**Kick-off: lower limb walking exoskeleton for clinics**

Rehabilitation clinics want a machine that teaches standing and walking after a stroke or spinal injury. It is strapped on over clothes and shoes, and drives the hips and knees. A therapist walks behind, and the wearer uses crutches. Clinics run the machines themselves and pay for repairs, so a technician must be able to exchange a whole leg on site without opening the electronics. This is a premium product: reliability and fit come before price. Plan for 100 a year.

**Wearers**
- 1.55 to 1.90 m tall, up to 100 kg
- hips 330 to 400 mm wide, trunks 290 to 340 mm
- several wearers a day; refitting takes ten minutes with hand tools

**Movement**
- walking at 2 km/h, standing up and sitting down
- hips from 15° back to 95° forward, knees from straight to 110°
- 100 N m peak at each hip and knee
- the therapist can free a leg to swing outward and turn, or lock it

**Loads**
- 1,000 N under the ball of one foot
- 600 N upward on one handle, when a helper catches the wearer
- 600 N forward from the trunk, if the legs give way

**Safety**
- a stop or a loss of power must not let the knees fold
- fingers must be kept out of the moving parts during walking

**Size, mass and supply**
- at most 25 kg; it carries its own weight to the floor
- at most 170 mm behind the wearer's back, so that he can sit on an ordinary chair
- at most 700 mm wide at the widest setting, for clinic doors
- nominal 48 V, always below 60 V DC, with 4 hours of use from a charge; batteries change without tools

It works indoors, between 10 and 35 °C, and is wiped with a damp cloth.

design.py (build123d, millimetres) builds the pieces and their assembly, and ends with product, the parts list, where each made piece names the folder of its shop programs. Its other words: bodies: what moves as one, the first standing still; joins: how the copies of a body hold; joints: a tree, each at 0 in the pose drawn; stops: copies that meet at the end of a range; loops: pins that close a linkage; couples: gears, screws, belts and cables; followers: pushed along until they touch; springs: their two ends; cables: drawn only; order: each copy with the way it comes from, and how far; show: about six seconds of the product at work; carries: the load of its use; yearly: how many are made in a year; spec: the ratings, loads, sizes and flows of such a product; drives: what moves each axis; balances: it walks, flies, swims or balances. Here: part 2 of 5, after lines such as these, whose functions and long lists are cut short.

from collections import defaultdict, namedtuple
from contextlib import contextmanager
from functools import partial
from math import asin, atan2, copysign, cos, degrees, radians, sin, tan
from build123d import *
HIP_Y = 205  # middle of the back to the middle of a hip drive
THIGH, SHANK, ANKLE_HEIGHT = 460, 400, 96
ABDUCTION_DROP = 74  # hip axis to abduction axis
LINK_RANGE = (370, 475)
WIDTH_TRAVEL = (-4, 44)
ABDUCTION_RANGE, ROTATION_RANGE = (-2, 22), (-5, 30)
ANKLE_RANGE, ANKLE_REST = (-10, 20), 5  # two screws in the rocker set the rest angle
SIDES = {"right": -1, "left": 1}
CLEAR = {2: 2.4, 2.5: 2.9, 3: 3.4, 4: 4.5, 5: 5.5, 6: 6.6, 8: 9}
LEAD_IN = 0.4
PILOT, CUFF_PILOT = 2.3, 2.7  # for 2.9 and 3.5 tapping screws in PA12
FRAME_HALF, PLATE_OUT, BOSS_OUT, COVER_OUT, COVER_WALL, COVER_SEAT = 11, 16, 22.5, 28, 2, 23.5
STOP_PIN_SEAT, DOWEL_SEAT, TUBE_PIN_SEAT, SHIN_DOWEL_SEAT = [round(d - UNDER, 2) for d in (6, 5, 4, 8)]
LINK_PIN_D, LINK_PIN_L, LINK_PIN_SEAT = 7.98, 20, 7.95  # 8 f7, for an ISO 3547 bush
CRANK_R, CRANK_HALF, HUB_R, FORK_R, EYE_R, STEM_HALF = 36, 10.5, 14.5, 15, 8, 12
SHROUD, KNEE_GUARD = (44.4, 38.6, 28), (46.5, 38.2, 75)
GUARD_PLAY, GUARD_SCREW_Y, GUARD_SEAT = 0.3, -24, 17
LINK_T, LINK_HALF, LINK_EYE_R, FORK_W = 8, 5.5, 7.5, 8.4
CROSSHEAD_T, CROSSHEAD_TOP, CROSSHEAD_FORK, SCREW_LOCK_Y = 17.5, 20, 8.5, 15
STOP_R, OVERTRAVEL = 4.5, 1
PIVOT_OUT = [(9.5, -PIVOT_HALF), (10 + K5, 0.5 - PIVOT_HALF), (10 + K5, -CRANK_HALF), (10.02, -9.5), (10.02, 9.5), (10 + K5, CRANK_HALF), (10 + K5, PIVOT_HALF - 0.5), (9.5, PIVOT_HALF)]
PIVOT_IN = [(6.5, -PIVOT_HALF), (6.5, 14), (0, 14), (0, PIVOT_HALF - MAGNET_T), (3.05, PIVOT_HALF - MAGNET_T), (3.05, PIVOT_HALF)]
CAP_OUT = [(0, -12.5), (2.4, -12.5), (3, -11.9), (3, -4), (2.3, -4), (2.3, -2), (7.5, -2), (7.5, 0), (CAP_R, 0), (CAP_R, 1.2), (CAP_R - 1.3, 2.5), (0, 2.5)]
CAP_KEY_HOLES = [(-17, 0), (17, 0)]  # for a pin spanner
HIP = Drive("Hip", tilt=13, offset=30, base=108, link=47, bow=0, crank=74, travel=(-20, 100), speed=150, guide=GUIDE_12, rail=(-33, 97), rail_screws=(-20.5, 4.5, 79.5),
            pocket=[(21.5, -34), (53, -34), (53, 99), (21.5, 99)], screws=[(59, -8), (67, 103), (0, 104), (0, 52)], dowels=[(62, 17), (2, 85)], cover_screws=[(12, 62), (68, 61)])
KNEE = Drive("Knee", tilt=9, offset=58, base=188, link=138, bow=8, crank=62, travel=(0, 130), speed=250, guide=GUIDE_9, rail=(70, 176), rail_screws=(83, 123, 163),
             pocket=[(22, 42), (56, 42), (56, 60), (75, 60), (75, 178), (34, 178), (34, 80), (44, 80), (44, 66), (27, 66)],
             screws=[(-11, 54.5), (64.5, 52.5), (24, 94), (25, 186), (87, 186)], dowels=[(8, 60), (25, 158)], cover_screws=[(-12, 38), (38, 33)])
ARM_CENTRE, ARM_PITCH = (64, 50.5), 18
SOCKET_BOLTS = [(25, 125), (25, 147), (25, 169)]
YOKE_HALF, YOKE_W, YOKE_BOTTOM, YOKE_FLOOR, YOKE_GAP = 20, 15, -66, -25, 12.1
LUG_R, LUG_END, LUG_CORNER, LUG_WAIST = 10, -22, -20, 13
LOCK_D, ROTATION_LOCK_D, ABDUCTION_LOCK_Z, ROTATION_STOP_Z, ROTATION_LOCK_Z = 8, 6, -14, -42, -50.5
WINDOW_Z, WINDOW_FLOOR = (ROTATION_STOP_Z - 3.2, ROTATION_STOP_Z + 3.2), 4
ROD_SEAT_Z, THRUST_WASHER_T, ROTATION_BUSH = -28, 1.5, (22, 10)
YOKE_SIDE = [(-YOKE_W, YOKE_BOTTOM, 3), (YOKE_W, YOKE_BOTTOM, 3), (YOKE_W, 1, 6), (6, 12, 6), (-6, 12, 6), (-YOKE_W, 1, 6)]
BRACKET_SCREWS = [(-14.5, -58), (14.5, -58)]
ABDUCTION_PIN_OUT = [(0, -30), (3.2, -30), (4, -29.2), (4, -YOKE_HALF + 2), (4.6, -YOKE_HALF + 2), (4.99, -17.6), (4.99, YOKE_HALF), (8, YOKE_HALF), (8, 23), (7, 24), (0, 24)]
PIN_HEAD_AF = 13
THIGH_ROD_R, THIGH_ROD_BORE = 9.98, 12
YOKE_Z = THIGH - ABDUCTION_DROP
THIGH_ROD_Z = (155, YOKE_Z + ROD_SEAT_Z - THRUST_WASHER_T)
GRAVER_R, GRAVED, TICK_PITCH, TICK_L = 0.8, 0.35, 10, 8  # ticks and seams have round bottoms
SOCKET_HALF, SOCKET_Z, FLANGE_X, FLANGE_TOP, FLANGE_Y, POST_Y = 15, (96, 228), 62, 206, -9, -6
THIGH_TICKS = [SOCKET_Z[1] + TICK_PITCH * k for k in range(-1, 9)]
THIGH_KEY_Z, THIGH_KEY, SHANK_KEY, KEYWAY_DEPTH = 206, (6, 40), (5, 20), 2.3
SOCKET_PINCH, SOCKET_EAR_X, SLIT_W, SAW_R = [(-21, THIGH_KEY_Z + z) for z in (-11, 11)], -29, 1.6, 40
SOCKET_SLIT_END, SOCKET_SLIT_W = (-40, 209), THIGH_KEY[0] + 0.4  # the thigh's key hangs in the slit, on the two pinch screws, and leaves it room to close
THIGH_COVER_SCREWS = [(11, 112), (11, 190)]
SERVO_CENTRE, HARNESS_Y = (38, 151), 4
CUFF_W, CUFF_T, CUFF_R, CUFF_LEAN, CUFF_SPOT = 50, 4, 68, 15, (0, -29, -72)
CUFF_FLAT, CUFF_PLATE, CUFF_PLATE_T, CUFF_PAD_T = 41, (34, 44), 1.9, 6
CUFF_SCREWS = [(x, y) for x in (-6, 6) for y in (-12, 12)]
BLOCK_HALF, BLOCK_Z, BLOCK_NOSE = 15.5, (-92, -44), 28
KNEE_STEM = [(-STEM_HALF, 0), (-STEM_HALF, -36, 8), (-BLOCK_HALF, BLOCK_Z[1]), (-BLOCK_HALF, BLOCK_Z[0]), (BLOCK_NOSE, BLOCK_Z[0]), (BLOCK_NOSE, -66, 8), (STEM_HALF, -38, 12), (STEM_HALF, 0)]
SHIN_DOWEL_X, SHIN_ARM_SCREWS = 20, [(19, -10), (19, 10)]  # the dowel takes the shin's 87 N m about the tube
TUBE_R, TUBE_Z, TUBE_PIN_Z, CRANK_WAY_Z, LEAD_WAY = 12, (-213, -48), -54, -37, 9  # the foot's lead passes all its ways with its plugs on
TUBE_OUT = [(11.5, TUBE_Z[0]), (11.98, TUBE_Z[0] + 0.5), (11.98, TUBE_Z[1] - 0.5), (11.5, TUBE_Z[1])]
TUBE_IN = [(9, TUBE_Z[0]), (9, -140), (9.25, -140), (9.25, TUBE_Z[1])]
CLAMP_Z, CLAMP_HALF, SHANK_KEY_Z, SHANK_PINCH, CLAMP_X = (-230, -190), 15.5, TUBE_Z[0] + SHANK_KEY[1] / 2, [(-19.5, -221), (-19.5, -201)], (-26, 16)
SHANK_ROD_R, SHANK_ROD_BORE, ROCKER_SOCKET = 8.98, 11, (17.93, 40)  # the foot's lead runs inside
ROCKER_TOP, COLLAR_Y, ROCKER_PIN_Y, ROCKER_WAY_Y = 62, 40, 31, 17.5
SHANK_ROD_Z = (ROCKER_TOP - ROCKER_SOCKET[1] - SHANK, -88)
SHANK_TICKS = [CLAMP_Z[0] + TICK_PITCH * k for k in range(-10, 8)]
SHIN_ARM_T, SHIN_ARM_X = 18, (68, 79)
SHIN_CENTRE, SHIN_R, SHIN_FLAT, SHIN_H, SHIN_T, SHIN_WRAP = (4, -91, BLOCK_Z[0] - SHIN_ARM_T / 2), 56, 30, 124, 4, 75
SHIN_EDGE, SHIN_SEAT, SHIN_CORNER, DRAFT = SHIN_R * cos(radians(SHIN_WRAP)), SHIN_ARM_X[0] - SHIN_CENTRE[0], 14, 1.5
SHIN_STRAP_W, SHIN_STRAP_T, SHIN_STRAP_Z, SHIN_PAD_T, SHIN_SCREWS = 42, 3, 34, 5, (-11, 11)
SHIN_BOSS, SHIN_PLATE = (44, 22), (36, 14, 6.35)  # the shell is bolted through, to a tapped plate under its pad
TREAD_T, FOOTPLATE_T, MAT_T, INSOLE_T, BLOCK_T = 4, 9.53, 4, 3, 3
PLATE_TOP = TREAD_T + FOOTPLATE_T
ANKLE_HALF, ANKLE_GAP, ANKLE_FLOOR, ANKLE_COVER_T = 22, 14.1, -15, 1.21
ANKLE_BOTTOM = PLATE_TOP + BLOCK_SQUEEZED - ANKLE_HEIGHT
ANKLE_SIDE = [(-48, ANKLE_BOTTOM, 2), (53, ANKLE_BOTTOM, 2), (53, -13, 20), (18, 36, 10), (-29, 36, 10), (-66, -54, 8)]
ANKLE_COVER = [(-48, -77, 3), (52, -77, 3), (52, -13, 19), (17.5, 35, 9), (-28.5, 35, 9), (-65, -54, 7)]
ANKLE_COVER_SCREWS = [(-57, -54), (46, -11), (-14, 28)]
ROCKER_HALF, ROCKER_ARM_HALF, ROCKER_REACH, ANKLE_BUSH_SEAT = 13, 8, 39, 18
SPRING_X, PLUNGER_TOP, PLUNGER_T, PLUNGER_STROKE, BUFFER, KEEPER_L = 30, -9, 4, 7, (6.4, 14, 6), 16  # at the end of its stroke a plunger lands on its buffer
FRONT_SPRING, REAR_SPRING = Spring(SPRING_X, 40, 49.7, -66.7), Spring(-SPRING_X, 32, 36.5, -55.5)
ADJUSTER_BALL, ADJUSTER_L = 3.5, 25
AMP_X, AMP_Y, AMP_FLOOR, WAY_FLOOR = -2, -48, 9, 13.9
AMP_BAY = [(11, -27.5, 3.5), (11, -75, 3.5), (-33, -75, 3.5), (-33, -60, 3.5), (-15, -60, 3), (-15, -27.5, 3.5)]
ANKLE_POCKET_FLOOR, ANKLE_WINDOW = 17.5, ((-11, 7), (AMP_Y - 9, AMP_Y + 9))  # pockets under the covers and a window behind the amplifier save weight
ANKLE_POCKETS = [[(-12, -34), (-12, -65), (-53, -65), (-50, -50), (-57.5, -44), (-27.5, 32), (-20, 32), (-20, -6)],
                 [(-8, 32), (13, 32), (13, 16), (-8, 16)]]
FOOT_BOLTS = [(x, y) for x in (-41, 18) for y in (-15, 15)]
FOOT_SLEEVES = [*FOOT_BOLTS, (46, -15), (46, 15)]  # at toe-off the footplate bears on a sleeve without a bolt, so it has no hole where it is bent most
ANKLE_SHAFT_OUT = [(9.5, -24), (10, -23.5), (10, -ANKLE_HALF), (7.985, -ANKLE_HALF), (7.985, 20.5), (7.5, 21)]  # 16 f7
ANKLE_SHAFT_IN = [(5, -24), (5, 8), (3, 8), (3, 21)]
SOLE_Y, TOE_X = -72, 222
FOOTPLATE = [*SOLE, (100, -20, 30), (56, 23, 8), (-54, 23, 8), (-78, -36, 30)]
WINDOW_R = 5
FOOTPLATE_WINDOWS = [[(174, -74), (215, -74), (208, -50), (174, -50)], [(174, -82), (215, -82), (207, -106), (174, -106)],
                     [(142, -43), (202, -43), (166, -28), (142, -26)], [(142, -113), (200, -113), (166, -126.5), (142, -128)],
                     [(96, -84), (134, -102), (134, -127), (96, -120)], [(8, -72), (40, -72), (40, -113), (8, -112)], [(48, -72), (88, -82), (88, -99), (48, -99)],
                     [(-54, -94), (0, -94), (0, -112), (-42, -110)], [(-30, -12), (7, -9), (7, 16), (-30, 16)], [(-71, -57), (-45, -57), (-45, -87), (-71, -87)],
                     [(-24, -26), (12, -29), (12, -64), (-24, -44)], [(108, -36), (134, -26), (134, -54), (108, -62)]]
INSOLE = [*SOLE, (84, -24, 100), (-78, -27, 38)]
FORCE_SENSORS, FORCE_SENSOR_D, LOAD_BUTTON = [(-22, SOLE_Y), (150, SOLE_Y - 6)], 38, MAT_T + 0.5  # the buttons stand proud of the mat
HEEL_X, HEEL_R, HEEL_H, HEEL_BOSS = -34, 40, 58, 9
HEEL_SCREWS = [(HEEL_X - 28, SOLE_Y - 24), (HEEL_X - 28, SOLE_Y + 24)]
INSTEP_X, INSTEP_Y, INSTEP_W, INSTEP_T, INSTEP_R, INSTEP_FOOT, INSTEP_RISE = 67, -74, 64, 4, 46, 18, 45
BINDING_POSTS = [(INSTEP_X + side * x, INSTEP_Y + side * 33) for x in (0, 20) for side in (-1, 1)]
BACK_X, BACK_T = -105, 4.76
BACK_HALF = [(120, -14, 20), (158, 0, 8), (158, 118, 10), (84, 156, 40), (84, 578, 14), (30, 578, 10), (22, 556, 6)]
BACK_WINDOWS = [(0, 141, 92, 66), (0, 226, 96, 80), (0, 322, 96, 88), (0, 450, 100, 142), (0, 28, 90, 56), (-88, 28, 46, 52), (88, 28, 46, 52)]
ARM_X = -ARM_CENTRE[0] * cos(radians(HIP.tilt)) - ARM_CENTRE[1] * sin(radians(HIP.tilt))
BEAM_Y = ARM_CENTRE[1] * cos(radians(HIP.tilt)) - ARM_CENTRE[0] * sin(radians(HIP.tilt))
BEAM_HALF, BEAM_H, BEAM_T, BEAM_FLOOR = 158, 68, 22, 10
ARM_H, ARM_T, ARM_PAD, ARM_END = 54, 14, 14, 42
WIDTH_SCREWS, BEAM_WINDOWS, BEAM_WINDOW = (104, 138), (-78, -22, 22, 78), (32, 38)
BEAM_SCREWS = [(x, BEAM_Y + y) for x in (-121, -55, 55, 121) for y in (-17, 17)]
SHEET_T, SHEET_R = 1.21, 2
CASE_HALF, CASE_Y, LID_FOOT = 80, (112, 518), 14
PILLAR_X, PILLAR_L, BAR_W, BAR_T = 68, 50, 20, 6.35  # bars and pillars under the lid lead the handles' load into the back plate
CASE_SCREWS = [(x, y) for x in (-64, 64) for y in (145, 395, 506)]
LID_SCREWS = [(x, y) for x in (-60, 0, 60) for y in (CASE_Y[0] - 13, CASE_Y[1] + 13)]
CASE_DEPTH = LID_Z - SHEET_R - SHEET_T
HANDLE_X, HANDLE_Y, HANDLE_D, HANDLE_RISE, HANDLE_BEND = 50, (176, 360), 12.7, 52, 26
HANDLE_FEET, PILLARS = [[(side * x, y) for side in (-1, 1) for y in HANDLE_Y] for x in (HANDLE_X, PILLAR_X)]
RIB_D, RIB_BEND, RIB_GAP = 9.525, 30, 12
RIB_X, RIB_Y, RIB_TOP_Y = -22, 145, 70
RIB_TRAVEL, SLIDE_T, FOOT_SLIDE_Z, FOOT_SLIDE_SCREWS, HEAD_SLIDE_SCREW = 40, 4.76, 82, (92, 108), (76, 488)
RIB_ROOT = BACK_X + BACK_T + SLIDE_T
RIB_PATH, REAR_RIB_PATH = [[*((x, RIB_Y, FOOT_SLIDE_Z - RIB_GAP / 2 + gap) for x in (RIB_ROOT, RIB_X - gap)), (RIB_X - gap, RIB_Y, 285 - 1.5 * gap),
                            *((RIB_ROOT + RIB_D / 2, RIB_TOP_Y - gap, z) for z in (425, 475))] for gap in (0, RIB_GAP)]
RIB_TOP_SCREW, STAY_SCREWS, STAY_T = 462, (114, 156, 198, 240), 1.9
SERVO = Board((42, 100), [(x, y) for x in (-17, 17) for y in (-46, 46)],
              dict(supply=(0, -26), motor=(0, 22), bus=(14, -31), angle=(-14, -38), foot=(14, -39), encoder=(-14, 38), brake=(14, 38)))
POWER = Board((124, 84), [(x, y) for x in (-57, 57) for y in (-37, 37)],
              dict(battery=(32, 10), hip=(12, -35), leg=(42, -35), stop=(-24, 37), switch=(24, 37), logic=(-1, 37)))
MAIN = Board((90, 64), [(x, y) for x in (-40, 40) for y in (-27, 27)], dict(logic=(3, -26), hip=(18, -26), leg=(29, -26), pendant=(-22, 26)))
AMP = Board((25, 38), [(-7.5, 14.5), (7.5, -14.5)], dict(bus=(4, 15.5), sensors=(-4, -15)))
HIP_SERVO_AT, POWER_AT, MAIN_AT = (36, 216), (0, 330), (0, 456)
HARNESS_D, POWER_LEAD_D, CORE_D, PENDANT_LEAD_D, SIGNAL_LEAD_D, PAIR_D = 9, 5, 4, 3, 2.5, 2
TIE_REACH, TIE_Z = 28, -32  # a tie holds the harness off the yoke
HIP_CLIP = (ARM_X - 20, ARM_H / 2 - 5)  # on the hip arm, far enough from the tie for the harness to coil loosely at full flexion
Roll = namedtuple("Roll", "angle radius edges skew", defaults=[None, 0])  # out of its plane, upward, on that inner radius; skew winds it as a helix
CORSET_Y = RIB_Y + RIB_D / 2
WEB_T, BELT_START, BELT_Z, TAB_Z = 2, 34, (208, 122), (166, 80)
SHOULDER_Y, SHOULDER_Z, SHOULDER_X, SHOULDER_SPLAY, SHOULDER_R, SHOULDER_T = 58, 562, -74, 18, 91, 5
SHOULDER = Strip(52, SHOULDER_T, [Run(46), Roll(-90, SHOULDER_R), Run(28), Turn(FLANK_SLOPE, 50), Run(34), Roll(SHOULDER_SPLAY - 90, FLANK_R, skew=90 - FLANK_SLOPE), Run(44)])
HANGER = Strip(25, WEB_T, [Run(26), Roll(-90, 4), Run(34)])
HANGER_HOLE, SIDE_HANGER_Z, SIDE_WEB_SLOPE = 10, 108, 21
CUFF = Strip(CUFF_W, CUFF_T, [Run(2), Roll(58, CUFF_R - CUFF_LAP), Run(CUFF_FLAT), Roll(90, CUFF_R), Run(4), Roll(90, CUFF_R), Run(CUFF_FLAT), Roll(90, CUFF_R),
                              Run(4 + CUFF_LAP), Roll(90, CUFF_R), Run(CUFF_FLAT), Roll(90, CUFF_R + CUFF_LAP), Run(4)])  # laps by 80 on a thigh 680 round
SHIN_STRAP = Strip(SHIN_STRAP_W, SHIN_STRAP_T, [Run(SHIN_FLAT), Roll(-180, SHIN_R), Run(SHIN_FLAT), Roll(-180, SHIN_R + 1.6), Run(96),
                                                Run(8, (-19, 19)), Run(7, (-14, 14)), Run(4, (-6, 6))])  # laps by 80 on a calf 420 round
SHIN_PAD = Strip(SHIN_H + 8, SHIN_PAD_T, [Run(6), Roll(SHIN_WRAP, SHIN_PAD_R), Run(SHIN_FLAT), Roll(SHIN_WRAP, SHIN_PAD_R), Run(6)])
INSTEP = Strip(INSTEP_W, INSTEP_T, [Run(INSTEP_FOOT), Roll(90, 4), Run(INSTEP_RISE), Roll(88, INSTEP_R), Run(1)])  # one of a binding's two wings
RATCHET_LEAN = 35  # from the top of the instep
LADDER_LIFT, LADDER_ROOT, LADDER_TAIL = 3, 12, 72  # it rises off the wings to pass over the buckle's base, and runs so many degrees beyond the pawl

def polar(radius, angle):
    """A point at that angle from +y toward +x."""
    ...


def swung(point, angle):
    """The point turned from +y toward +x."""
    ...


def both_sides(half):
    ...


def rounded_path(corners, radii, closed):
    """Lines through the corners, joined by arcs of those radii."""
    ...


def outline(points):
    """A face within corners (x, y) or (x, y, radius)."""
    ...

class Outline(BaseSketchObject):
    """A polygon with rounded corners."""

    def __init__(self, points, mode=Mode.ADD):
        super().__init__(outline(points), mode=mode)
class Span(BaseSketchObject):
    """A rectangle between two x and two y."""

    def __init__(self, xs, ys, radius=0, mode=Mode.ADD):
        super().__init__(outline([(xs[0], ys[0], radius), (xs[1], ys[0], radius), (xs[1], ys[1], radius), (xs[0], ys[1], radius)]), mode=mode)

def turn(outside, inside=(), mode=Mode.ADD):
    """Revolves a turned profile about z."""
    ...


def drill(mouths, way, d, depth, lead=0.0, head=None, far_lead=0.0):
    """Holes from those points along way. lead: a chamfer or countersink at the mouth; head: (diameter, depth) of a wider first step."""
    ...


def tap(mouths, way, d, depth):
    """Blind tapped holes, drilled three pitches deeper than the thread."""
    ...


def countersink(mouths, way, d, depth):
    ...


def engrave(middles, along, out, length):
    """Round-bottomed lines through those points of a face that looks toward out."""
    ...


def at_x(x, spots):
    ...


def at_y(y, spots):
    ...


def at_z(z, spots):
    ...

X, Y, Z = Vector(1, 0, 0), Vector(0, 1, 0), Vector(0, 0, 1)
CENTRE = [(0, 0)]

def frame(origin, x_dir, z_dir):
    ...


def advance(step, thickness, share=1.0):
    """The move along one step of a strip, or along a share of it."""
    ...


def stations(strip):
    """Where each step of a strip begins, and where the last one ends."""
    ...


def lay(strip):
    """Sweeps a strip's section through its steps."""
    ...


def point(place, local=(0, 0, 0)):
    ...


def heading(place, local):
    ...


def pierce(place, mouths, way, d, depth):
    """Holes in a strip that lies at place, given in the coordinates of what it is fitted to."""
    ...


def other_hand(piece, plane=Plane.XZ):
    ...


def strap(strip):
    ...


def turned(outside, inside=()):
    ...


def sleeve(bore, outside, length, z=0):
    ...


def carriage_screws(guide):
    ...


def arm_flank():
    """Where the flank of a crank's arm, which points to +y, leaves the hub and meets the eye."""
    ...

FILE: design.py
def crank_arm(drive):
    """Hub and arm of a crank whose stem points to -y, from the side."""
    with BuildSketch(mode=Mode.PRIVATE) as arm:
        Circle(HUB_R)
        Outline([swung(p, drive.crank) for p in both_sides(arm_flank())])
        with Locations(polar(CRANK_R, drive.crank)):
            Circle(EYE_R)
        heel, tip = (swung(p, drive.crank) for p in arm_flank())
        armpit = heel[1] + (STEM_HALF - heel[0]) * (tip[1] - heel[1]) / (tip[0] - heel[0])
        Outline([(0, 0), (STEM_HALF, -20), (STEM_HALF, armpit, 7), tip])
    return arm.sketch


def crank_hub(drive):
    """Adds hub and arm to a crank, and cuts its fork and bores."""
    extrude(crank_arm(drive), CRANK_HALF, both=True)
    with BuildSketch(mode=Mode.PRIVATE) as fork:
        Outline([swung(p, drive.crank) for p in [(0, 0), (0, FORK_R), (50, FORK_R), (50, 50), (-30, 50), polar(33, -66)]])
        Circle(FORK_R, mode=Mode.SUBTRACT)
    extrude(fork.sketch, FORK_W / 2, both=True, mode=Mode.SUBTRACT)
    drill(at_z(CRANK_HALF, CENTRE), -Z, 20, 2 * CRANK_HALF, lead=LEAD_IN)
    drill(at_z(CRANK_HALF, [polar(CRANK_R, drive.crank)]), -Z, LINK_PIN_SEAT, 2 * CRANK_HALF, lead=LEAD_IN)


def lug_half(z, angle):
    """Half the width of the abduction lug at height z, on the face that lies on the yoke's wall at that angle."""
    return LUG_R / cos(radians(angle)) - z * tan(radians(angle))


def make_hip_crank():
    (inward, outward), (radius, bore, horn) = ABDUCTION_RANGE, SHROUD
    ridge = (lug_half(0, outward) - lug_half(0, inward)) / (tan(radians(outward)) - tan(radians(inward)))
    relief = [(LUG_END, LOCK_D / 2), (LUG_CORNER, lug_half(LUG_CORNER, inward)), (ridge, lug_half(ridge, inward), LUG_R), (LUG_WAIST, lug_half(LUG_WAIST, outward), 3.5),
              (LUG_WAIST + 8, 12), (LUG_END, 12)]
    (hx, hy), (ex, ey) = arm_flank()
    root = hx + (ex - hx) * (bore - hy) / (ey - hy)
    with BuildPart() as part:
        with BuildSketch():  # the shroud closes the case behind the stem; its horn passes outside the stop pin
            Circle(radius)
            Outline([(0, -70), (0, 0), *(swung(p, HIP.crank) for p in [(-hx, hy), (-root, bore, 3.5), (*polar(bore, -horn), 2), polar(70, -horn), (70, 70)])], mode=Mode.INTERSECT)
            Span((-STEM_HALF, STEM_HALF), (LUG_END - ABDUCTION_DROP, 0))
            fillet(vertices().sort_by_distance((STEM_HALF, -radius))[0], 3.5)
            Outline([(13, -11, 4), (13, -37, 4), (31, -25, 20), (40, 2, 4)], mode=Mode.SUBTRACT)
        extrude(amount=CRANK_HALF, both=True)
        crank_hub(HIP)
        with BuildSketch(Plane.YZ):
            for side in (-1, 1):
                Outline([(p[0] - ABDUCTION_DROP, side * p[1], *p[2:]) for p in relief])
        extrude(amount=STEM_HALF, both=True, mode=Mode.SUBTRACT)
        drill([(-STEM_HALF, -ABDUCTION_DROP, 0)], X, 12, 2 * STEM_HALF, lead=LEAD_IN)
        drill([(STEM_HALF, ABDUCTION_LOCK_Z - ABDUCTION_DROP, 0)], -X, LOCK_D + 0.1, 2 * STEM_HALF)
    return part.part


def make_knee_crank():
    with BuildPart() as part:
        with BuildSketch():
            Outline(KNEE_STEM)
        extrude(amount=BLOCK_HALF, both=True)
        with Locations((0, BLOCK_Z[1] + 30, CRANK_HALF + 5), (0, BLOCK_Z[1] + 30, -CRANK_HALF - 5)):
            Box(60, 60, 10, mode=Mode.SUBTRACT)
        crank_hub(KNEE)
        drill([(0, BLOCK_Z[0], 0)], Y, 11, CRANK_WAY_Z + 5 - BLOCK_Z[0], lead=LEAD_IN, head=(2 * TUBE_R, TUBE_Z[1] - BLOCK_Z[0]))
        drill([(0, CRANK_WAY_Z, CRANK_HALF)], -Z, LEAD_WAY, 2 * CRANK_HALF)
        drill([(0, TUBE_PIN_Z, BLOCK_HALF)], -Z, TUBE_PIN_SEAT, 2 * BLOCK_HALF, lead=LEAD_IN)
        drill([(SHIN_DOWEL_X, BLOCK_Z[0], 0)], Y, 7.8, 19, lead=LEAD_IN, head=(SHIN_DOWEL_SEAT, 16))
        tap(at_y(BLOCK_Z[0], SHIN_ARM_SCREWS), Y, 5, 14)
        tap([(STEM_HALF, GUARD_SCREW_Y, 0)], -X, 3, 8)
    return part.part


def make_knee_guard():
    radius, bore, horn = KNEE_GUARD
    arm = offset(crank_arm(KNEE), GUARD_PLAY)
    with BuildPart() as part:
        with BuildSketch():
            Circle(radius)
            Circle(bore, mode=Mode.SUBTRACT)
            Outline([(0, 0), polar(bore + 4, KNEE.crank), (40, -15), (30, -30), (0, -bore - 4)])
            Outline([(0, 0), polar(70, KNEE.crank - horn), (70, 70), (70, -70), (0, -70)], mode=Mode.INTERSECT)
            Outline(KNEE_STEM, mode=Mode.SUBTRACT)
            add(arm, mode=Mode.SUBTRACT)
        extrude(amount=CRANK_HALF, both=True)
        with BuildSketch():  # the link works in a slot that is too narrow for a finger
            Outline([swung(p, KNEE.crank) for p in [(4, 0), (4, 50), (-50, 50), (-50, 0)]])
        extrude(amount=FORK_W / 2 + GUARD_PLAY, both=True, mode=Mode.SUBTRACT)
        drill([(radius, GUARD_SCREW_Y, 0)], -X, CLEAR[3], radius, head=(6.4, radius - GUARD_SEAT))
    return part.part


def link(drive):
    """The link from crank pin to crosshead, along y; the knee's is bowed to pass the hub."""
    with BuildPart() as part:
        with BuildSketch() as side:
            if drive.bow:
                Outline([(LINK_HALF, 0), (LINK_HALF + drive.bow, 33, 40), (LINK_HALF, drive.link), (-LINK_HALF, drive.link), (drive.bow - LINK_HALF, 33, 30), (-LINK_HALF, 0)])
            else:
                Span((-LINK_HALF, LINK_HALF), (0, drive.link))
            with Locations((0, 0), (0, drive.link)):
                Circle(LINK_EYE_R)
            fillet([v for v in side.vertices() if 2 < v.Y < LINK_EYE_R or 2 < drive.link - v.Y < LINK_EYE_R], 7)
        extrude(amount=LINK_T / 2, both=True)
        drill(at_z(LINK_T / 2, [(0, 0), (0, drive.link)]), -Z, 10, LINK_T, lead=LEAD_IN)
    return part.part


def make_hip_link():
    return link(HIP)


def make_knee_link():
    return link(KNEE)


def crosshead_for(guide):
    back, bottom, half = guide.face - CROSSHEAD_T, -guide.holes[0] / 2 - 4, guide.holes[1] / 2 + 3
    with BuildPart() as part:
        with BuildSketch():
            Span((back, guide.face), (bottom, CROSSHEAD_TOP), 1)
        extrude(amount=half, both=True)
        with BuildSketch():
            Span((back, guide.face), (bottom, CROSSHEAD_FORK))
        extrude(amount=FORK_W / 2, both=True, mode=Mode.SUBTRACT)
        drill(at_z(half, CENTRE), -Z, LINK_PIN_SEAT, 2 * half, lead=LEAD_IN)
        drill([(0, CROSSHEAD_TOP, 0)], -Y, 10, CROSSHEAD_TOP - CROSSHEAD_FORK)
        drill([(0, SCREW_LOCK_Y, half)], -Z, 4, half)  # the ball screw is drawn up to 25 N m by its flats, and then locked
        drill(at_x(back, carriage_screws(guide)), X, 3.2, CROSSHEAD_T, head=(6.6, guide.sunk) if guide.sunk else None)
    return part.part


def make_crosshead():
    return crosshead_for(KNEE.guide)


def make_hip_crosshead():
    return crosshead_for(HIP.guide)


def make_link_pin():
    return turned([(0, 0), *rod_profile(LINK_PIN_D / 2, (0, LINK_PIN_L)), (0, LINK_PIN_L)])


def make_pivot_shaft():
    return turned(PIVOT_OUT, PIVOT_IN)


def make_stop_pad():
    return sleeve(6, 2 * STOP_R, 2 * CRANK_HALF, -CRANK_HALF)


def make_round_cap():
    with BuildPart() as part:
        turn(CAP_OUT)
        drill(at_z(0, CAP_KEY_HOLES), Z, 2.2, 2.5)
    return part.part


# ---------------------------------------------------------------- Thigh
def stop_window(side):
    """From where to where the rod's stop pin sweeps along that face of the yoke."""
    inward, outward = (max(y * sin(radians(abs(angle))) + x * cos(radians(angle)) for x, y in ((3, YOKE_W - 0.8), (2.7, YOKE_W))) for angle in ROTATION_RANGE)
    return -side * outward, side * inward


def make_yoke_left():
    with BuildPart() as part:
        with BuildSketch(Plane.YZ):
            Outline(YOKE_SIDE)
        extrude(amount=YOKE_HALF, both=True)
        with BuildSketch(Plane.XZ.offset(-LUG_R - 0.05)):  # the outboard wall stays: it stops the lug both ways
            Span((-YOKE_GAP, YOKE_GAP), (YOKE_FLOOR, 20), 3.4)
        extrude(amount=2 * YOKE_W, mode=Mode.SUBTRACT)
        for side in (-1, 1):
            with BuildSketch(Plane.XZ.offset(-side * YOKE_W)):
                Span(stop_window(side), WINDOW_Z, 2.1)
            extrude(amount=side * (YOKE_W - WINDOW_FLOOR), mode=Mode.SUBTRACT)
        drill([(YOKE_HALF, 0, TIE_Z)], -X, 3, 6)
        drill([(YOKE_HALF, 0, 0)], -X, 10, 2 * YOKE_HALF, lead=LEAD_IN)
        for z, d in ((ABDUCTION_LOCK_Z, LOCK_D), (ROTATION_LOCK_Z, ROTATION_LOCK_D)):
            drill([(-YOKE_HALF, 0, z)], X, d + 0.1, 2 * YOKE_HALF, lead=LEAD_IN)
        drill(at_z(YOKE_BOTTOM, CENTRE), Z, ROTATION_BUSH[0], ROD_SEAT_Z - YOKE_BOTTOM, lead=LEAD_IN)
        tap(at_y(-YOKE_W, BRACKET_SCREWS), Y, 4, 9)
    return part.part


def make_yoke_right():
    return other_hand(make_yoke_left())


def make_abduction_pin():
    with BuildPart() as part:
        turn(ABDUCTION_PIN_OUT)
        with BuildSketch(Plane.XY.offset(YOKE_HALF + 1)):
            for side in (-1, 1):
                Span((-9, 9), (side * PIN_HEAD_AF / 2, side * 9))
        extrude(amount=4, mode=Mode.SUBTRACT)
    return part.part


def rod_profile(radius, ends):
    return [(radius - 0.8, ends[0]), (radius, ends[0] + 1), (radius, ends[1] - 1), (radius - 0.8, ends[1])]


def telescope_rod(radius, bore, ends, ticks, key, keyway, face):
    """A hollow rod with a scale on each flank, where it is bent least, and in that face a closed keyway whose ends stop its telescope."""
    turn(rod_profile(radius, ends), [(bore / 2, z) for z in ends])
    for out in (Y, -Y):
        engrave([out * radius + Z * z for z in ticks], X, out, TICK_L)
    with BuildSketch(Plane.YZ.offset(face * (radius - KEYWAY_DEPTH)), mode=Mode.PRIVATE) as slot:
        with Locations((0, sum(keyway) / 2)):
            SlotOverall(abs(keyway[1] - keyway[0]) + key[1] + 0.1, key[0] + 0.1, rotation=90)
    extrude(slot.sketch, face * (KEYWAY_DEPTH + 1), mode=Mode.SUBTRACT)


def make_thigh_rod():
    with BuildPart() as part:
        telescope_rod(THIGH_ROD_R, THIGH_ROD_BORE, THIGH_ROD_Z, THIGH_TICKS, THIGH_KEY, [THIGH_KEY_Z + THIGH - length for length in LINK_RANGE], -1)
        drill([(THIGH_ROD_R, 0, YOKE_Z + ROTATION_LOCK_Z)], -X, ROTATION_LOCK_D + 0.1, 2 * THIGH_ROD_R)
        drill([(0, THIGH_ROD_R, YOKE_Z + ROTATION_STOP_Z)], -Y, STOP_PIN_SEAT, 2 * THIGH_ROD_R)
    return part.part


def make_thigh_key():
    (width, length), back = THIGH_KEY, SOCKET_EAR_X + 2.5
    with BuildPart() as part:
        with BuildSketch(Plane.YZ.offset(back)):
            with Locations((0, THIGH_KEY_Z)):
                SlotOverall(length, width, rotation=90)
        extrude(amount=KEYWAY_DEPTH - 0.1 - THIGH_ROD_R - back)
        drill(at_y(width / 2, SOCKET_PINCH), -Y, 6.1, width)
    return part.part


def servo_posts():
    return [(SERVO_CENTRE[0] + x, SERVO_CENTRE[1] + z) for x, z in SERVO.holes]

def make_thigh_socket_left():
    bottom, top = SOCKET_Z
    with BuildPart() as part:
        with BuildSketch(Plane.XZ):
            Outline([(-SOCKET_HALF, bottom, 3), (SOCKET_HALF, bottom), (SOCKET_HALF, top, 2), (SOCKET_EAR_X, top, 4), (SOCKET_EAR_X, 186, 4), (-SOCKET_HALF, 181, 7)])
        extrude(amount=SOCKET_HALF, both=True)
        with BuildSketch(Plane.XZ.offset(-FLANGE_Y)):  # the flange carries the knee drive and its servo board
            Outline([(0, bottom), (FLANGE_X, bottom, 4), (FLANGE_X, FLANGE_TOP, 4), (SOCKET_HALF, FLANGE_TOP, 7), (SOCKET_HALF, 215), (0, 215)])
        extrude(amount=SOCKET_HALF + FLANGE_Y)
        with BuildSketch(Plane.XZ.offset(-POST_Y)):
            for z in sorted({z for _, z in servo_posts()}):
                Span((SOCKET_HALF - 4, FLANGE_X - 3.5), (z - 3, z + 3), 2)
        extrude(amount=POST_Y - FLANGE_Y)
        fillet([e for e in part.edges().filter_by(Axis.Y) if abs(e.center().X - SOCKET_HALF) < 0.01 and abs(e.length - POST_Y + FLANGE_Y) < 0.01], 3.4)
        drill(at_z(top, CENTRE), -Z, 20, top - bottom, lead=0.6)
        with BuildSketch(Plane.XZ):
            with Locations((SOCKET_SLIT_END[0], SOCKET_SLIT_END[1] + 30)):
                SlotCenterToCenter(60, 2 * SAW_R, rotation=90)
        extrude(amount=SOCKET_SLIT_W / 2, both=True, mode=Mode.SUBTRACT)
        drill(at_y(SOCKET_HALF, SOCKET_PINCH), -Y, 6, 2 * SOCKET_HALF, head=(CLEAR[6], SOCKET_HALF))
        countersink(at_y(FLANGE_Y, [swung(p, KNEE.tilt) for p in SOCKET_BOLTS]), -Y, 6, SOCKET_HALF + FLANGE_Y)
        drill(at_y(POST_Y, servo_posts()), -Y, 3, SOCKET_HALF + POST_Y)
        tap(at_y(SOCKET_HALF, THIGH_COVER_SCREWS), -Y, 3, 5.5)
    return part.part


def make_thigh_socket_right():
    return other_hand(make_thigh_socket_left())


def make_thigh_cover_left():
    crown, bottom, top = SOCKET_HALF + COVER_WALL, SOCKET_Z[0] - 0.5, FLANGE_TOP + 0.5
    with BuildPart() as part:
        with BuildSketch(Plane.XY.offset(bottom)):
            Outline([(-SOCKET_HALF, SOCKET_HALF), (SOCKET_HALF + 0.3, SOCKET_HALF), (SOCKET_HALF + 0.3, FLANGE_Y), (FLANGE_X + 1, FLANGE_Y), (FLANGE_X + 1, crown, 16),
                     (-SOCKET_HALF, crown, 1.5)])
        extrude(amount=top - bottom)
        with BuildSketch(Plane.XY.offset(bottom + COVER_WALL)):
            Outline([(SOCKET_HALF, FLANGE_Y), (FLANGE_X - 1, FLANGE_Y), (FLANGE_X - 1, SOCKET_HALF, 14), (SOCKET_HALF, SOCKET_HALF)])
        extrude(amount=top - bottom - 2 * COVER_WALL, mode=Mode.SUBTRACT)
        drill(at_y(crown, THIGH_COVER_SCREWS), -Y, CLEAR[3], COVER_WALL)
        for z, widths in ((bottom, (5, HARNESS_D + 1, 5)), (top - COVER_WALL, (4, 7, 4))):
            with BuildSketch(Plane.XY.offset(z)):  # open slots: the cover lifts off over the plugged leads, and air passes
                for x, width in zip((-14, 0, 14), widths):
                    with Locations((SERVO_CENTRE[0] + x, FLANGE_Y)):
                        SlotCenterToCenter(2 * (HARNESS_Y - FLANGE_Y), width, rotation=90)
            extrude(amount=COVER_WALL, mode=Mode.SUBTRACT)
    return part.part


def make_thigh_cover_right():
    return other_hand(make_thigh_cover_left())


CUFF_SEAT = Pos(*CUFF_SPOT) * Rot(90 + CUFF_LEAN, 0, 0)  # on the left yoke
CUFF_PLACE = CUFF_SEAT * Pos(-CUFF_FLAT / 2, 0, 0) * stations(CUFF)[6].inverse()


def make_cuff_bracket():
    _, y, z = CUFF_SPOT
    slope = tan(radians(CUFF_LEAN))
    with BuildPart() as part:
        with BuildSketch(Plane.YZ):
            Outline([(-YOKE_W, z + 26), (-YOKE_W, YOKE_BOTTOM), (-YOKE_W - 1, z - 26, 2), (y + 26 * slope, z - 26, 2), (y - 26 * slope, z + 26, 4)])
        extrude(amount=YOKE_HALF, both=True)
        drill(at_y(-YOKE_W - 25, BRACKET_SCREWS), Y, CLEAR[4], 25, head=(7.6, 20))
        drill([point(CUFF_SEAT, spot) for spot in CUFF_SCREWS], heading(CUFF_SEAT, -Z), CUFF_PILOT, 8.5)
    return part.part


def make_thigh_cuff():
    with BuildPart() as part:
        lay(CUFF)
        pierce(CUFF_PLACE, [point(CUFF_SEAT, spot) for spot in CUFF_SCREWS], heading(CUFF_SEAT, Z), 3.8, CUFF_T)
    return part.part


def cuff_insert(thickness, hole):
    with BuildPart() as part:
        with BuildSketch():
            RectangleRounded(*CUFF_PLATE, 6)
        extrude(amount=thickness)
        drill(at_z(0, CUFF_SCREWS), Z, hole, thickness)
    return part.part


def make_cuff_plate():
    return cuff_insert(CUFF_PLATE_T, 3.8)


def make_cuff_pad():
    return cuff_insert(CUFF_PAD_T, 7.5)


# ---------------------------------------------------------------- Shank
def make_shank_tube():
    with BuildPart() as part:
        turn(TUBE_OUT, TUBE_IN)
        drill([(0, TUBE_R, TUBE_PIN_Z)], -Y, 4, 2 * TUBE_R)
        drill([(0, TUBE_R, SHANK_KEY_Z)], -Y, 4.1, 5)
        with BuildSketch(Plane.YZ):  # the clamp shuts the DIN 6885 key into this slot
            with Locations((0, TUBE_Z[0])):
                SlotOverall(2 * SHANK_KEY[1] + 0.04, SHANK_KEY[0] + 0.04, rotation=90)
        extrude(amount=TUBE_R, mode=Mode.SUBTRACT)
    return part.part


def make_shank_clamp():
    (bottom, top), (ear, nose) = CLAMP_Z, CLAMP_X
    with BuildPart() as part:
        with BuildSketch(Plane.XY.offset(bottom)):
            Outline([(nose, -CLAMP_HALF, 12), (nose, CLAMP_HALF, 12), (-8, CLAMP_HALF, 8), (-14, 8, 3.4), (ear, 8, 2), (ear, -8, 2), (-14, -8, 3.4), (-8, -CLAMP_HALF, 8)])
        extrude(amount=top - bottom)
        drill(at_z(top, CENTRE), -Z, 2 * TUBE_IN[0][0], top - bottom, lead=LEAD_IN, head=(2 * TUBE_R, top - TUBE_Z[0]), far_lead=LEAD_IN)
        with Locations((-15, 0, (top + bottom) / 2)):
            Box(30, SLIT_W, top - bottom, mode=Mode.SUBTRACT)
        drill(at_y(8, SHANK_PINCH), -Y, 5, 16, head=(CLEAR[5], 8))  # one screw grips the rod, the other the tube
        drill([(0, CLAMP_HALF, SHANK_KEY_Z)], -Y, 4, 6)  # a set screw pegs the clamp to the tube
    return part.part


def make_shank_rod():
    with BuildPart() as part:
        telescope_rod(SHANK_ROD_R, SHANK_ROD_BORE, SHANK_ROD_Z, SHANK_TICKS, SHANK_KEY, [SHANK_KEY_Z + length - SHANK for length in LINK_RANGE], 1)
        drill([(-10, 0, ROCKER_PIN_Y - SHANK)], X, 4.1, 10)
    return part.part


def make_shin_arm():
    (inner, outer), end, ring = SHIN_ARM_X, SHIN_CENTRE[1] - 19, 17
    with BuildPart() as part:
        with BuildSketch():
            Outline([(-ring, ring, 16), (46, ring, 45), (outer, -32, 60), (outer, end, 3), (inner, end), (inner, -40, 50), (44, -12, 16), (26, -ring, 20), (-ring, -ring, 16)])
        extrude(amount=SHIN_ARM_T / 2, both=True)
        drill(at_z(SHIN_ARM_T / 2, CENTRE), -Z, 2 * TUBE_R, SHIN_ARM_T, lead=LEAD_IN, far_lead=LEAD_IN)
        drill([(SHIN_DOWEL_X, 0, SHIN_ARM_T / 2)], -Z, 8.02, SHIN_ARM_T, lead=LEAD_IN, far_lead=LEAD_IN)
        drill(at_z(SHIN_ARM_T / 2, SHIN_ARM_SCREWS), -Z, CLEAR[5], SHIN_ARM_T)
        drill([(outer, SHIN_CENTRE[1] + y, 0) for y in SHIN_SCREWS], -X, CLEAR[5], outer - inner)
        drill([(inner, SHIN_CENTRE[1], 0)], X, 7, 3.5)  # room for the stub of the shell's sprue
    return part.part


def shin_side():
    """The shin shell's outline from the side; its mould draws along x."""
    far = SHIN_H / 2 - (2 * SHIN_R - SHIN_EDGE) * tan(radians(DRAFT))
    return [(SHIN_EDGE, -SHIN_H / 2, SHIN_CORNER), (2 * SHIN_R, -far), (2 * SHIN_R, far), (SHIN_EDGE, SHIN_H / 2, SHIN_CORNER)]


def shin_hollow():
    """The room for the shin, the pocket of the tapped plate, and the screw holes."""
    with BuildPart(mode=Mode.PRIVATE) as room:
        with BuildSketch():
            SlotCenterToCenter(SHIN_FLAT, 2 * (SHIN_R - SHIN_T), rotation=90)
        extrude(amount=SHIN_H, both=True)
        with BuildSketch(Plane.YZ.offset(SHIN_SEAT - SHIN_T)):
            RectangleRounded(SHIN_PLATE[0] + 0.6, SHIN_PLATE[1] + 0.6, 4)
        extrude(amount=-12, taper=-DRAFT)
        with BuildSketch(Plane.YZ.offset(SHIN_SEAT)):
            with Locations(*[(y, 0) for y in SHIN_SCREWS]):
                Circle(CLEAR[5] / 2)
        extrude(amount=-SHIN_T)
    return room.part


def make_shin_shell():
    hollow = shin_hollow()
    with BuildPart() as part:
        with BuildSketch():
            SlotCenterToCenter(SHIN_FLAT, 2 * SHIN_R, rotation=90)
        extrude(amount=SHIN_H / 2, both=True)
        with BuildSketch(Plane.XZ):
            Outline(shin_side())
        extrude(amount=2 * SHIN_R, both=True, mode=Mode.INTERSECT)
        with BuildSketch(Plane.YZ.offset(SHIN_SEAT)):
            RectangleRounded(*SHIN_BOSS, 7)
        extrude(amount=-12, taper=-DRAFT)
        add(hollow, mode=Mode.SUBTRACT)
    return part.part


def make_shin_plate():
    with BuildPart() as part:
        with BuildSketch():
            RectangleRounded(*SHIN_PLATE[:2], 4)
        extrude(amount=SHIN_PLATE[2])
        drill([(x, 0, 0) for x in SHIN_SCREWS], Z, 5, SHIN_PLATE[2])
    return part.part


def make_shin_pad():
    return strap(SHIN_PAD)


def make_shin_strap():
    return strap(SHIN_STRAP)


# ---------------------------------------------------------------- Ankle and foot
def make_ankle_rocker():
    half, reach = ROCKER_HALF, ROCKER_REACH
    with BuildPart() as part:
        with BuildSketch():
            Circle(half)
            Span((-half, half), (0, COLLAR_Y))
        extrude(amount=half, both=True)
        with BuildSketch():  # the arms carry the screws that bear on the plungers
            Outline([(-reach, -3, 2), (-reach, 10, 3), (-half, 10, 3.4), (-half, 34), (half, 34), (half, 24, 7), (reach, 20, 8), (reach, 1, 2), (18, 1, 5),
                     (6, -11), (-6, -11), (-14.5, -3, 4)])
        extrude(amount=ROCKER_ARM_HALF, both=True)
        with BuildSketch(Plane.XZ.offset(-COLLAR_Y)):
            Circle(half)
        extrude(amount=COLLAR_Y - ROCKER_TOP)
        drill(at_z(half, CENTRE), -Z, ANKLE_BUSH_SEAT, 2 * half, lead=LEAD_IN, far_lead=LEAD_IN)
        drill([(0, ROCKER_TOP, 0)], -Y, SHANK_ROD_BORE, ROCKER_TOP - ROCKER_WAY_Y + 5, lead=LEAD_IN, head=ROCKER_SOCKET)
        drill([(-half - 2, ROCKER_WAY_Y, 0)], X, LEAD_WAY, half + 2)
        drill([(-half, ROCKER_PIN_Y, 0)], X, 4, half)
        drill([(-SPRING_X, -3, 0), (SPRING_X, 1, 0)], Y, 10, 22)
    return part.part


def amp_posts(side):
    """The amplifier's screws on that face of the ankle housing."""
    return [(AMP_X + side * x, AMP_Y + y) for x, y in AMP.holes]


def make_ankle_housing():
    with BuildPart() as part:
        with BuildSketch():
            Outline(ANKLE_SIDE)
            Span(*ANKLE_WINDOW, 5, mode=Mode.SUBTRACT)
        extrude(amount=ANKLE_HALF, both=True)
        with BuildSketch():
            Span((-70, 70), (ANKLE_FLOOR, 50))
        extrude(amount=ANKLE_GAP, both=True, mode=Mode.SUBTRACT)
        for side in (-1, 1):  # both faces are alike, so that it serves either leg
            with BuildSketch(Plane.XY.offset(side * AMP_FLOOR)):
                Outline(AMP_BAY)
            extrude(amount=side * ANKLE_HALF, mode=Mode.SUBTRACT)
            with BuildSketch(Plane.XY.offset(side * ANKLE_POCKET_FLOOR)):
                for pocket in ANKLE_POCKETS:
                    Outline([(*corner, 3.5) for corner in pocket])
            extrude(amount=side * ANKLE_HALF, mode=Mode.SUBTRACT)
            with BuildSketch(Plane.XY.offset(side * WAY_FLOOR)):  # the leads are laid into these ways from the side
                SlotCenterPoint((-15.5, -19), (-19, -6), 7)
                Span((-9, -2), (ANKLE_BOTTOM, AMP_Y))
            extrude(amount=side * ANKLE_HALF, mode=Mode.SUBTRACT)
            tap(at_z(side * AMP_FLOOR, amp_posts(side)), Z * -side, 3, 6.5)
            tap(at_z(side * ANKLE_HALF, ANKLE_COVER_SCREWS[:1]), Z * -side, 3, 5.5)
            drill(at_z(side * ANKLE_HALF, ANKLE_COVER_SCREWS[1:]), Z * -side, 3, ANKLE_HALF - ANKLE_GAP)
        drill(at_z(ANKLE_HALF, CENTRE), -Z, 16, 2 * ANKLE_HALF, lead=LEAD_IN, far_lead=LEAD_IN)
        for spring in (FRONT_SPRING, REAR_SPRING):
            drill([(spring.x, ANKLE_FLOOR, 0)], Y, spring.bore + 1, 60)
            drill([(spring.x, ANKLE_FLOOR, 0)], -Y, spring.bore, ANKLE_FLOOR - spring.seat)  # for ISO 10243 springs
            drill([(spring.x, ANKLE_BOTTOM, 0)], Y, 6.1, spring.seat - ANKLE_BOTTOM, head=(10.5, plunger_foot(spring) - KEEPER_L - ANKLE_BOTTOM))
        tap(at_y(ANKLE_BOTTOM, FOOT_BOLTS), Y, 6, 9.5)
    return part.part


def make_ankle_cover():
    with BuildPart() as part:
        with BuildSketch():
            Outline(ANKLE_COVER)
            Circle(10.5, mode=Mode.SUBTRACT)
            with Locations(*ANKLE_COVER_SCREWS):
                Circle(CLEAR[3] / 2, mode=Mode.SUBTRACT)
        extrude(amount=ANKLE_COVER_T)
    return part.part


def make_ankle_shaft():
    return turned(ANKLE_SHAFT_OUT, ANKLE_SHAFT_IN)


def plunger_foot(spring):
    return spring.seat + BUFFER[2] + PLUNGER_STROKE


def plunger_profile(spring):
    foot, collar, rim = plunger_foot(spring), spring.seat + spring.fitted, spring.bore / 2 - 0.1
    return ([(6.5, foot), (7, foot + 0.5), (7, collar, 0.8), (rim, collar), (rim, collar + PLUNGER_T), (8, collar + PLUNGER_T, 0.8), (8, PLUNGER_TOP - 0.5), (7.5, PLUNGER_TOP), (0, PLUNGER_TOP)],
            [(2.5, foot), (2.5, foot + 12), (2.1, foot + 12), (2.1, foot + 15), (0, foot + 15)])


def make_ankle_plunger():
    return turned(*plunger_profile(REAR_SPRING))


def make_front_plunger():
    return turned(*plunger_profile(FRONT_SPRING))


def make_ankle_buffer():
    return sleeve(*BUFFER)


def adjuster_ball(x):
    """The middle of an adjuster's ball in the rocker, set to touch its plunger at the rest angle."""
    return x, (PLUNGER_TOP + ADJUSTER_BALL + x * sin(radians(ANKLE_REST))) / cos(radians(ANKLE_REST))


def plunger_travel(x, angle):
    return max(0, PLUNGER_TOP + ADJUSTER_BALL - swung(adjuster_ball(x), angle)[1])


def make_ankle_block():
    with BuildPart() as part:
        with BuildSketch():
            Span((ANKLE_SIDE[0][0], ANKLE_SIDE[1][0]), (-ANKLE_HALF, ANKLE_HALF), 3)
        extrude(amount=BLOCK_T)
        drill(at_z(0, FOOT_SLEEVES), Z, 10.2, BLOCK_T)
        drill([(SPRING_X, 0, 0)], Z, 13, BLOCK_T)  # room for the head of the front plunger's keeper
    return part.part


def make_footplate():
    with BuildPart() as part:
        with BuildSketch():
            Outline(FOOTPLATE)
            for window in FOOTPLATE_WINDOWS:
                Outline([(*corner, WINDOW_R) for corner in window], mode=Mode.SUBTRACT)
        extrude(amount=FOOTPLATE_T)
        drill(at_z(0, FOOT_BOLTS), Z, CLEAR[6], FOOTPLATE_T)
        drill(at_z(0, BINDING_POSTS), Z, CLEAR[4], FOOTPLATE_T)
        drill(at_z(0, HEEL_SCREWS), Z, CLEAR[3], FOOTPLATE_T)
    return part.part


def make_tread():
    with BuildPart() as part:
        with BuildSketch():
            Outline(FOOTPLATE)
        extrude(amount=TREAD_T)
        drill(at_z(0, FOOT_BOLTS + BINDING_POSTS), Z, 11.5, TREAD_T)
        drill(at_z(0, HEEL_SCREWS), Z, 7, TREAD_T)
    return part.part


def wing_notches(inner):
    """Room for the binding's two wings, from so far beside the sole's middle outward."""
    return [outline([(INSTEP_X + i * (INSTEP_W / 2 + 0.5), INSTEP_Y + side * y) for i, y in ((-1, inner), (1, inner), (1, 70), (-1, 70))]) for side in (-1, 1)]


def make_sensor_mat():
    (heel_x, _), (toe_x, _) = FORCE_SENSORS
    with BuildPart() as part:
        with BuildSketch():
            Outline(INSOLE)
            with Locations(*FORCE_SENSORS):
                Circle(FORCE_SENSOR_D / 2 + 1, mode=Mode.SUBTRACT)
            Span((heel_x, toe_x), (SOLE_Y - 4, SOLE_Y + 4), mode=Mode.SUBTRACT)
            Outline([(-10, 0), (-10, SOLE_Y), (24, SOLE_Y), (0, SOLE_Y + 24), (0, 0)], mode=Mode.SUBTRACT)
            add(wing_notches(INSTEP_R - 4.5 - INSTEP_FOOT), mode=Mode.SUBTRACT)
        extrude(amount=MAT_T)
        drill(at_z(0, HEEL_SCREWS), Z, HEEL_BOSS + 0.4, MAT_T)
    return part.part


def make_insole():
    with BuildPart() as part:
        with BuildSketch():
            Outline(INSOLE)
            add(wing_notches(INSTEP_R - 3), mode=Mode.SUBTRACT)
        extrude(amount=INSOLE_T)
        drill(at_z(0, BINDING_POSTS), Z, 14.5, INSOLE_T)  # the posts' heads lie below the shoe
        drill(at_z(0, HEEL_SCREWS), Z, HEEL_BOSS + 0.4, INSOLE_T)
    return part.part


def make_heel_cup():
    screws = [(x - HEEL_X, y - SOLE_Y) for x, y in HEEL_SCREWS]
    with BuildPart() as part:
        turn([(HEEL_R + 2, 0), (HEEL_R + 3, 26, 80), (HEEL_R - 1, HEEL_H)], [(HEEL_R - 8, 0), (HEEL_R - 8, 8), (HEEL_R - 1, 18, 12), (HEEL_R - 1, 28, 60), (HEEL_R - 4, HEEL_H)])
        with BuildSketch(Plane.XZ):
            Outline([(-8, 0), (-12, 30, 20), (-26, HEEL_H + 1, 8), (-60, HEEL_H + 1), (-60, 0)])
        extrude(amount=60, both=True, mode=Mode.INTERSECT)
        with BuildSketch(Plane.YZ):  # the cleft lets the two wings spread round the shoe
            Outline(both_sides([(4, 18, 3), (8, 34, 12), (2, 50, 6), (2, HEEL_H + 1)]))
        extrude(amount=-60, mode=Mode.SUBTRACT)
        with BuildSketch():  # bosses stand on the footplate, through insole and mat
            with Locations(*screws):
                Circle(HEEL_BOSS / 2)
        extrude(amount=-MAT_T - INSOLE_T)
        drill(at_z(-MAT_T - INSOLE_T, screws), Z, PILOT, 14)
    return part.part


INSTEP_PLACE = frame((INSTEP_X, INSTEP_Y + INSTEP_R - 4 - INSTEP_FOOT, PLATE_TOP), Y, Z)  # on the left footplate, under the insole
RATCHET_SEAT = stations(INSTEP)[3] * advance(Roll(90 - RATCHET_LEAN, INSTEP_R), INSTEP_T) * Rot(0, 180, 0)  # on the outside of a wing
LADDER_SEAT = stations(INSTEP)[3] * Pos(-LADDER_ROOT, 0) * Rot(0, 180, 0)


def make_instep_pad():
    with BuildPart() as part:
        lay(INSTEP)
        pierce(INSTEP_PLACE, at_z(PLATE_TOP, BINDING_POSTS[1::2]), Z, 6.2, INSTEP_T)
        drill([point(RATCHET_SEAT)], heading(RATCHET_SEAT, -Z), CLEAR[4], INSTEP_T + 1)
        drill([point(LADDER_SEAT)], heading(LADDER_SEAT, -Z), 6.2, INSTEP_T)
    return part.part


# ---------------------------------------------------------------- Torso
RIB_FEET, RIB_HEADS = [(RIB_Y, sense * RIB_GAP / 2) for sense in (-1, 1)], [(RIB_TOP_Y - gap, RIB_TOP_SCREW) for gap in (0, RIB_GAP)]  # on their slides


def shoulder_place(side):
    return Pos(SHOULDER_X, side * SHOULDER_Y, SHOULDER_Z) * Rot(0, 0, side * SHOULDER_SPLAY)


STRAP_END = point(shoulder_place(1) * stations(SHOULDER)[-1], (-26, 0, SHOULDER_T))  # where the side webbing is buckled on


def hanger_places(side):
    """The two tabs on the back plate that a shoulder strap hangs between."""
    reach, x = point(stations(HANGER)[-1]).X, BACK_X + BACK_T + WEB_T
    return [frame((x, side * SHOULDER_Y, SHOULDER_Z + SHOULDER_T - reach), Z, -X), frame((x, side * (STRAP_END.Y - WEB_T - reach), SIDE_HANGER_Z), Y * side, -X)]


HANGER_SCREWS = [tuple(point(place, X * HANGER_HOLE))[1:] for side in (-1, 1) for place in hanger_places(side)]


def make_back_plate():
    with BuildPart() as part:
        with BuildSketch():
            Outline(both_sides(BACK_HALF))
            for x, y, width, height in BACK_WINDOWS:
                with Locations((x, y)):
                    RectangleRounded(width, height, 15, mode=Mode.SUBTRACT)
            with Locations((-37, 565), (37, 565)):  # eyes to hang it by
                Circle(5, mode=Mode.SUBTRACT)
            near, far = FOOT_SLIDE_SCREWS[0], FOOT_SLIDE_SCREWS[1] + RIB_TRAVEL
            with Locations(*both_sides([((near + far) / 2, FOOT_SLIDE_Z)])):
                SlotCenterToCenter(far - near, 5, mode=Mode.SUBTRACT)
        extrude(amount=BACK_T)
        countersink(at_z(0, BEAM_SCREWS + PILLARS), Z, 5, BACK_T)
        drill(at_z(0, CASE_SCREWS + LID_SCREWS + HANGER_SCREWS + both_sides([HEAD_SLIDE_SCREW])), Z, 4, BACK_T)
    return part.part


def make_foot_slide():
    tail, nose = FOOT_SLIDE_SCREWS[0] - 6, RIB_Y + 8
    with BuildPart() as part:
        with BuildSketch():
            Outline([(tail, -6, 4), (RIB_Y - 10, -13, 20), (nose, -13, 5), (nose, 13, 5), (RIB_Y - 10, 13, 20), (tail, 6, 4)])
        extrude(amount=SLIDE_T)
        countersink(at_z(0, RIB_FEET), Z, 5, SLIDE_T)
        drill([(x, 0, 0) for x in FOOT_SLIDE_SCREWS], Z, 4, SLIDE_T)
    return part.part


def make_head_slide_left():
    (x, y), inner, low = HEAD_SLIDE_SCREW, RIB_TOP_Y - RIB_GAP - 7, RIB_TOP_SCREW - 8
    with BuildPart() as part:
        with BuildSketch():
            Outline([(inner, low, 4), (RIB_TOP_Y + 7, low, 4), (x + 7, y - 7, 8), (x + 7, y + 7, 5), (x - RIB_TRAVEL - 7, y + 7, 5), (x - RIB_TRAVEL - 7, y - 7, 5), (inner, y - 7, 3)])
            with Locations((x - RIB_TRAVEL / 2, y)):
                SlotCenterToCenter(RIB_TRAVEL, 5, mode=Mode.SUBTRACT)
        extrude(amount=SLIDE_T)
        countersink(at_z(0, RIB_HEADS), Z, 4, SLIDE_T)
    return part.part


def make_head_slide_right():
    return other_hand(make_head_slide_left(), Plane.YZ)


def make_pelvis_beam():
    with BuildPart() as part:
        with BuildSketch():
            with Locations((0, BEAM_Y)):
                RectangleRounded(2 * BEAM_HALF, BEAM_H, 4)
            with Locations(*[(x, BEAM_Y) for x in BEAM_WINDOWS]):
                RectangleRounded(*BEAM_WINDOW, 10, mode=Mode.SUBTRACT)
        extrude(amount=BEAM_T)
        with BuildSketch(Plane.XY.offset(BEAM_FLOOR)):
            with Locations((0, BEAM_Y)):
                Rectangle(2 * BEAM_HALF, ARM_H + 0.1)
        extrude(amount=BEAM_T, mode=Mode.SUBTRACT)
        drill(at_z(0, BEAM_SCREWS), Z, 5, BEAM_FLOOR)
        drill([(side * x, BEAM_Y, 0) for side in (-1, 1) for x in WIDTH_SCREWS], Z, 8, BEAM_FLOOR)
    return part.part


def make_hip_arm():
    face, front = HIP_Y - PLATE_OUT, BACK_X - BEAM_FLOOR
    slot = (WIDTH_SCREWS[0] - WIDTH_TRAVEL[1], WIDTH_SCREWS[1] - WIDTH_TRAVEL[0])
    with BuildPart() as part:
        with BuildSketch():
            Outline([(ARM_X + 11, face, 2), (front - ARM_T, face, 20), (front - ARM_T, ARM_END, 2), (front, ARM_END, 2), (front, face - ARM_PAD, 10), (ARM_X + 11, face - ARM_PAD, 2)])
        extrude(amount=ARM_H / 2, both=True)
        with BuildSketch(Plane.YZ.offset(front)):
            with Locations((sum(slot) / 2, 0)):
                SlotOverall(slot[1] - slot[0] + 8, 8.4)
        extrude(amount=-ARM_T, mode=Mode.SUBTRACT)
        drill([(ARM_X, face, k * ARM_PITCH) for k in (-1, 0, 1)], -Y, 8.4, ARM_PAD)
        clip_holes = [(HIP_CLIP[0], face, side * HIP_CLIP[1]) for side in SIDES.values()]  # the arm is turned over for the right side
        drill(clip_holes, -Y, 3, ARM_PAD, head=(4, ARM_PAD / 2))
    return part.part


def bent_rod(corners, d, radius):
    path = Wire(rounded_path([Vector(p) for p in corners], [0, *[radius] * (len(corners) - 2), 0], False))
    sweep(Plane(origin=corners[0], z_dir=Vector(corners[1]) - Vector(corners[0])) * Face(Wire.make_circle(d / 2)), path)


def make_side_rib_left():
    with BuildPart() as part:
        bent_rod(RIB_PATH, RIB_D, RIB_BEND)
        tap([RIB_PATH[0]], X, 5, 13)
        drill([(RIB_ROOT, RIB_TOP_Y, RIB_TOP_SCREW)], X, 4, RIB_D)
        drill([(RIB_X, CORSET_Y, z) for z in STAY_SCREWS], -Y, 4, RIB_D)
    return part.part


def make_side_rib_right():
    return other_hand(make_side_rib_left())

def make_rear_rib_left():
    with BuildPart() as part:
        bent_rod(REAR_RIB_PATH, RIB_D, RIB_BEND)
        tap([REAR_RIB_PATH[0]], X, 5, 13)
        drill([(RIB_ROOT, RIB_TOP_Y - RIB_GAP, RIB_TOP_SCREW)], X, 4, RIB_D)
    return part.part


def make_rear_rib_right():
    return other_hand(make_rear_rib_left())


HANDLE_PATH = [(0, HANDLE_Y[0], 0), (0, HANDLE_Y[0], HANDLE_RISE), (0, HANDLE_Y[1], HANDLE_RISE), (0, HANDLE_Y[1], 0)]


def make_handle():
    with BuildPart() as part:
        bent_rod(HANDLE_PATH, HANDLE_D, HANDLE_BEND)
        tap([HANDLE_PATH[0], HANDLE_PATH[-1]], Z, 5, 16)
    return part.part


def make_handle_bar():
    with BuildPart() as part:
        with BuildSketch():
            RectangleRounded(2 * PILLAR_X + 18, BAR_W, 4)
        extrude(amount=BAR_T)
        drill([(side * x, 0, 0) for side in (-1, 1) for x in (HANDLE_X, PILLAR_X)], Z, CLEAR[5], BAR_T)
    return part.part


CASE_PLACE = frame((-CASE_HALF, sum(CASE_Y) / 2, CASE_DEPTH), -Z, X)  # on the back plate
LID_PLACE = frame((0, CASE_Y[0] - SHEET_T - SHEET_R - LID_FOOT, 0), Y, Z)
CASE_BOARDS = [*(("Servo board", SERVO, (side * HIP_SERVO_AT[0], HIP_SERVO_AT[1]), 180) for side in (1, -1)), ("Power board", POWER, POWER_AT, 0), ("Main board", MAIN, MAIN_AT, 0)]
STANDOFFS = [(at[0] + x, at[1] + y) for _, board, at, _ in CASE_BOARDS for x, y in board.holes]
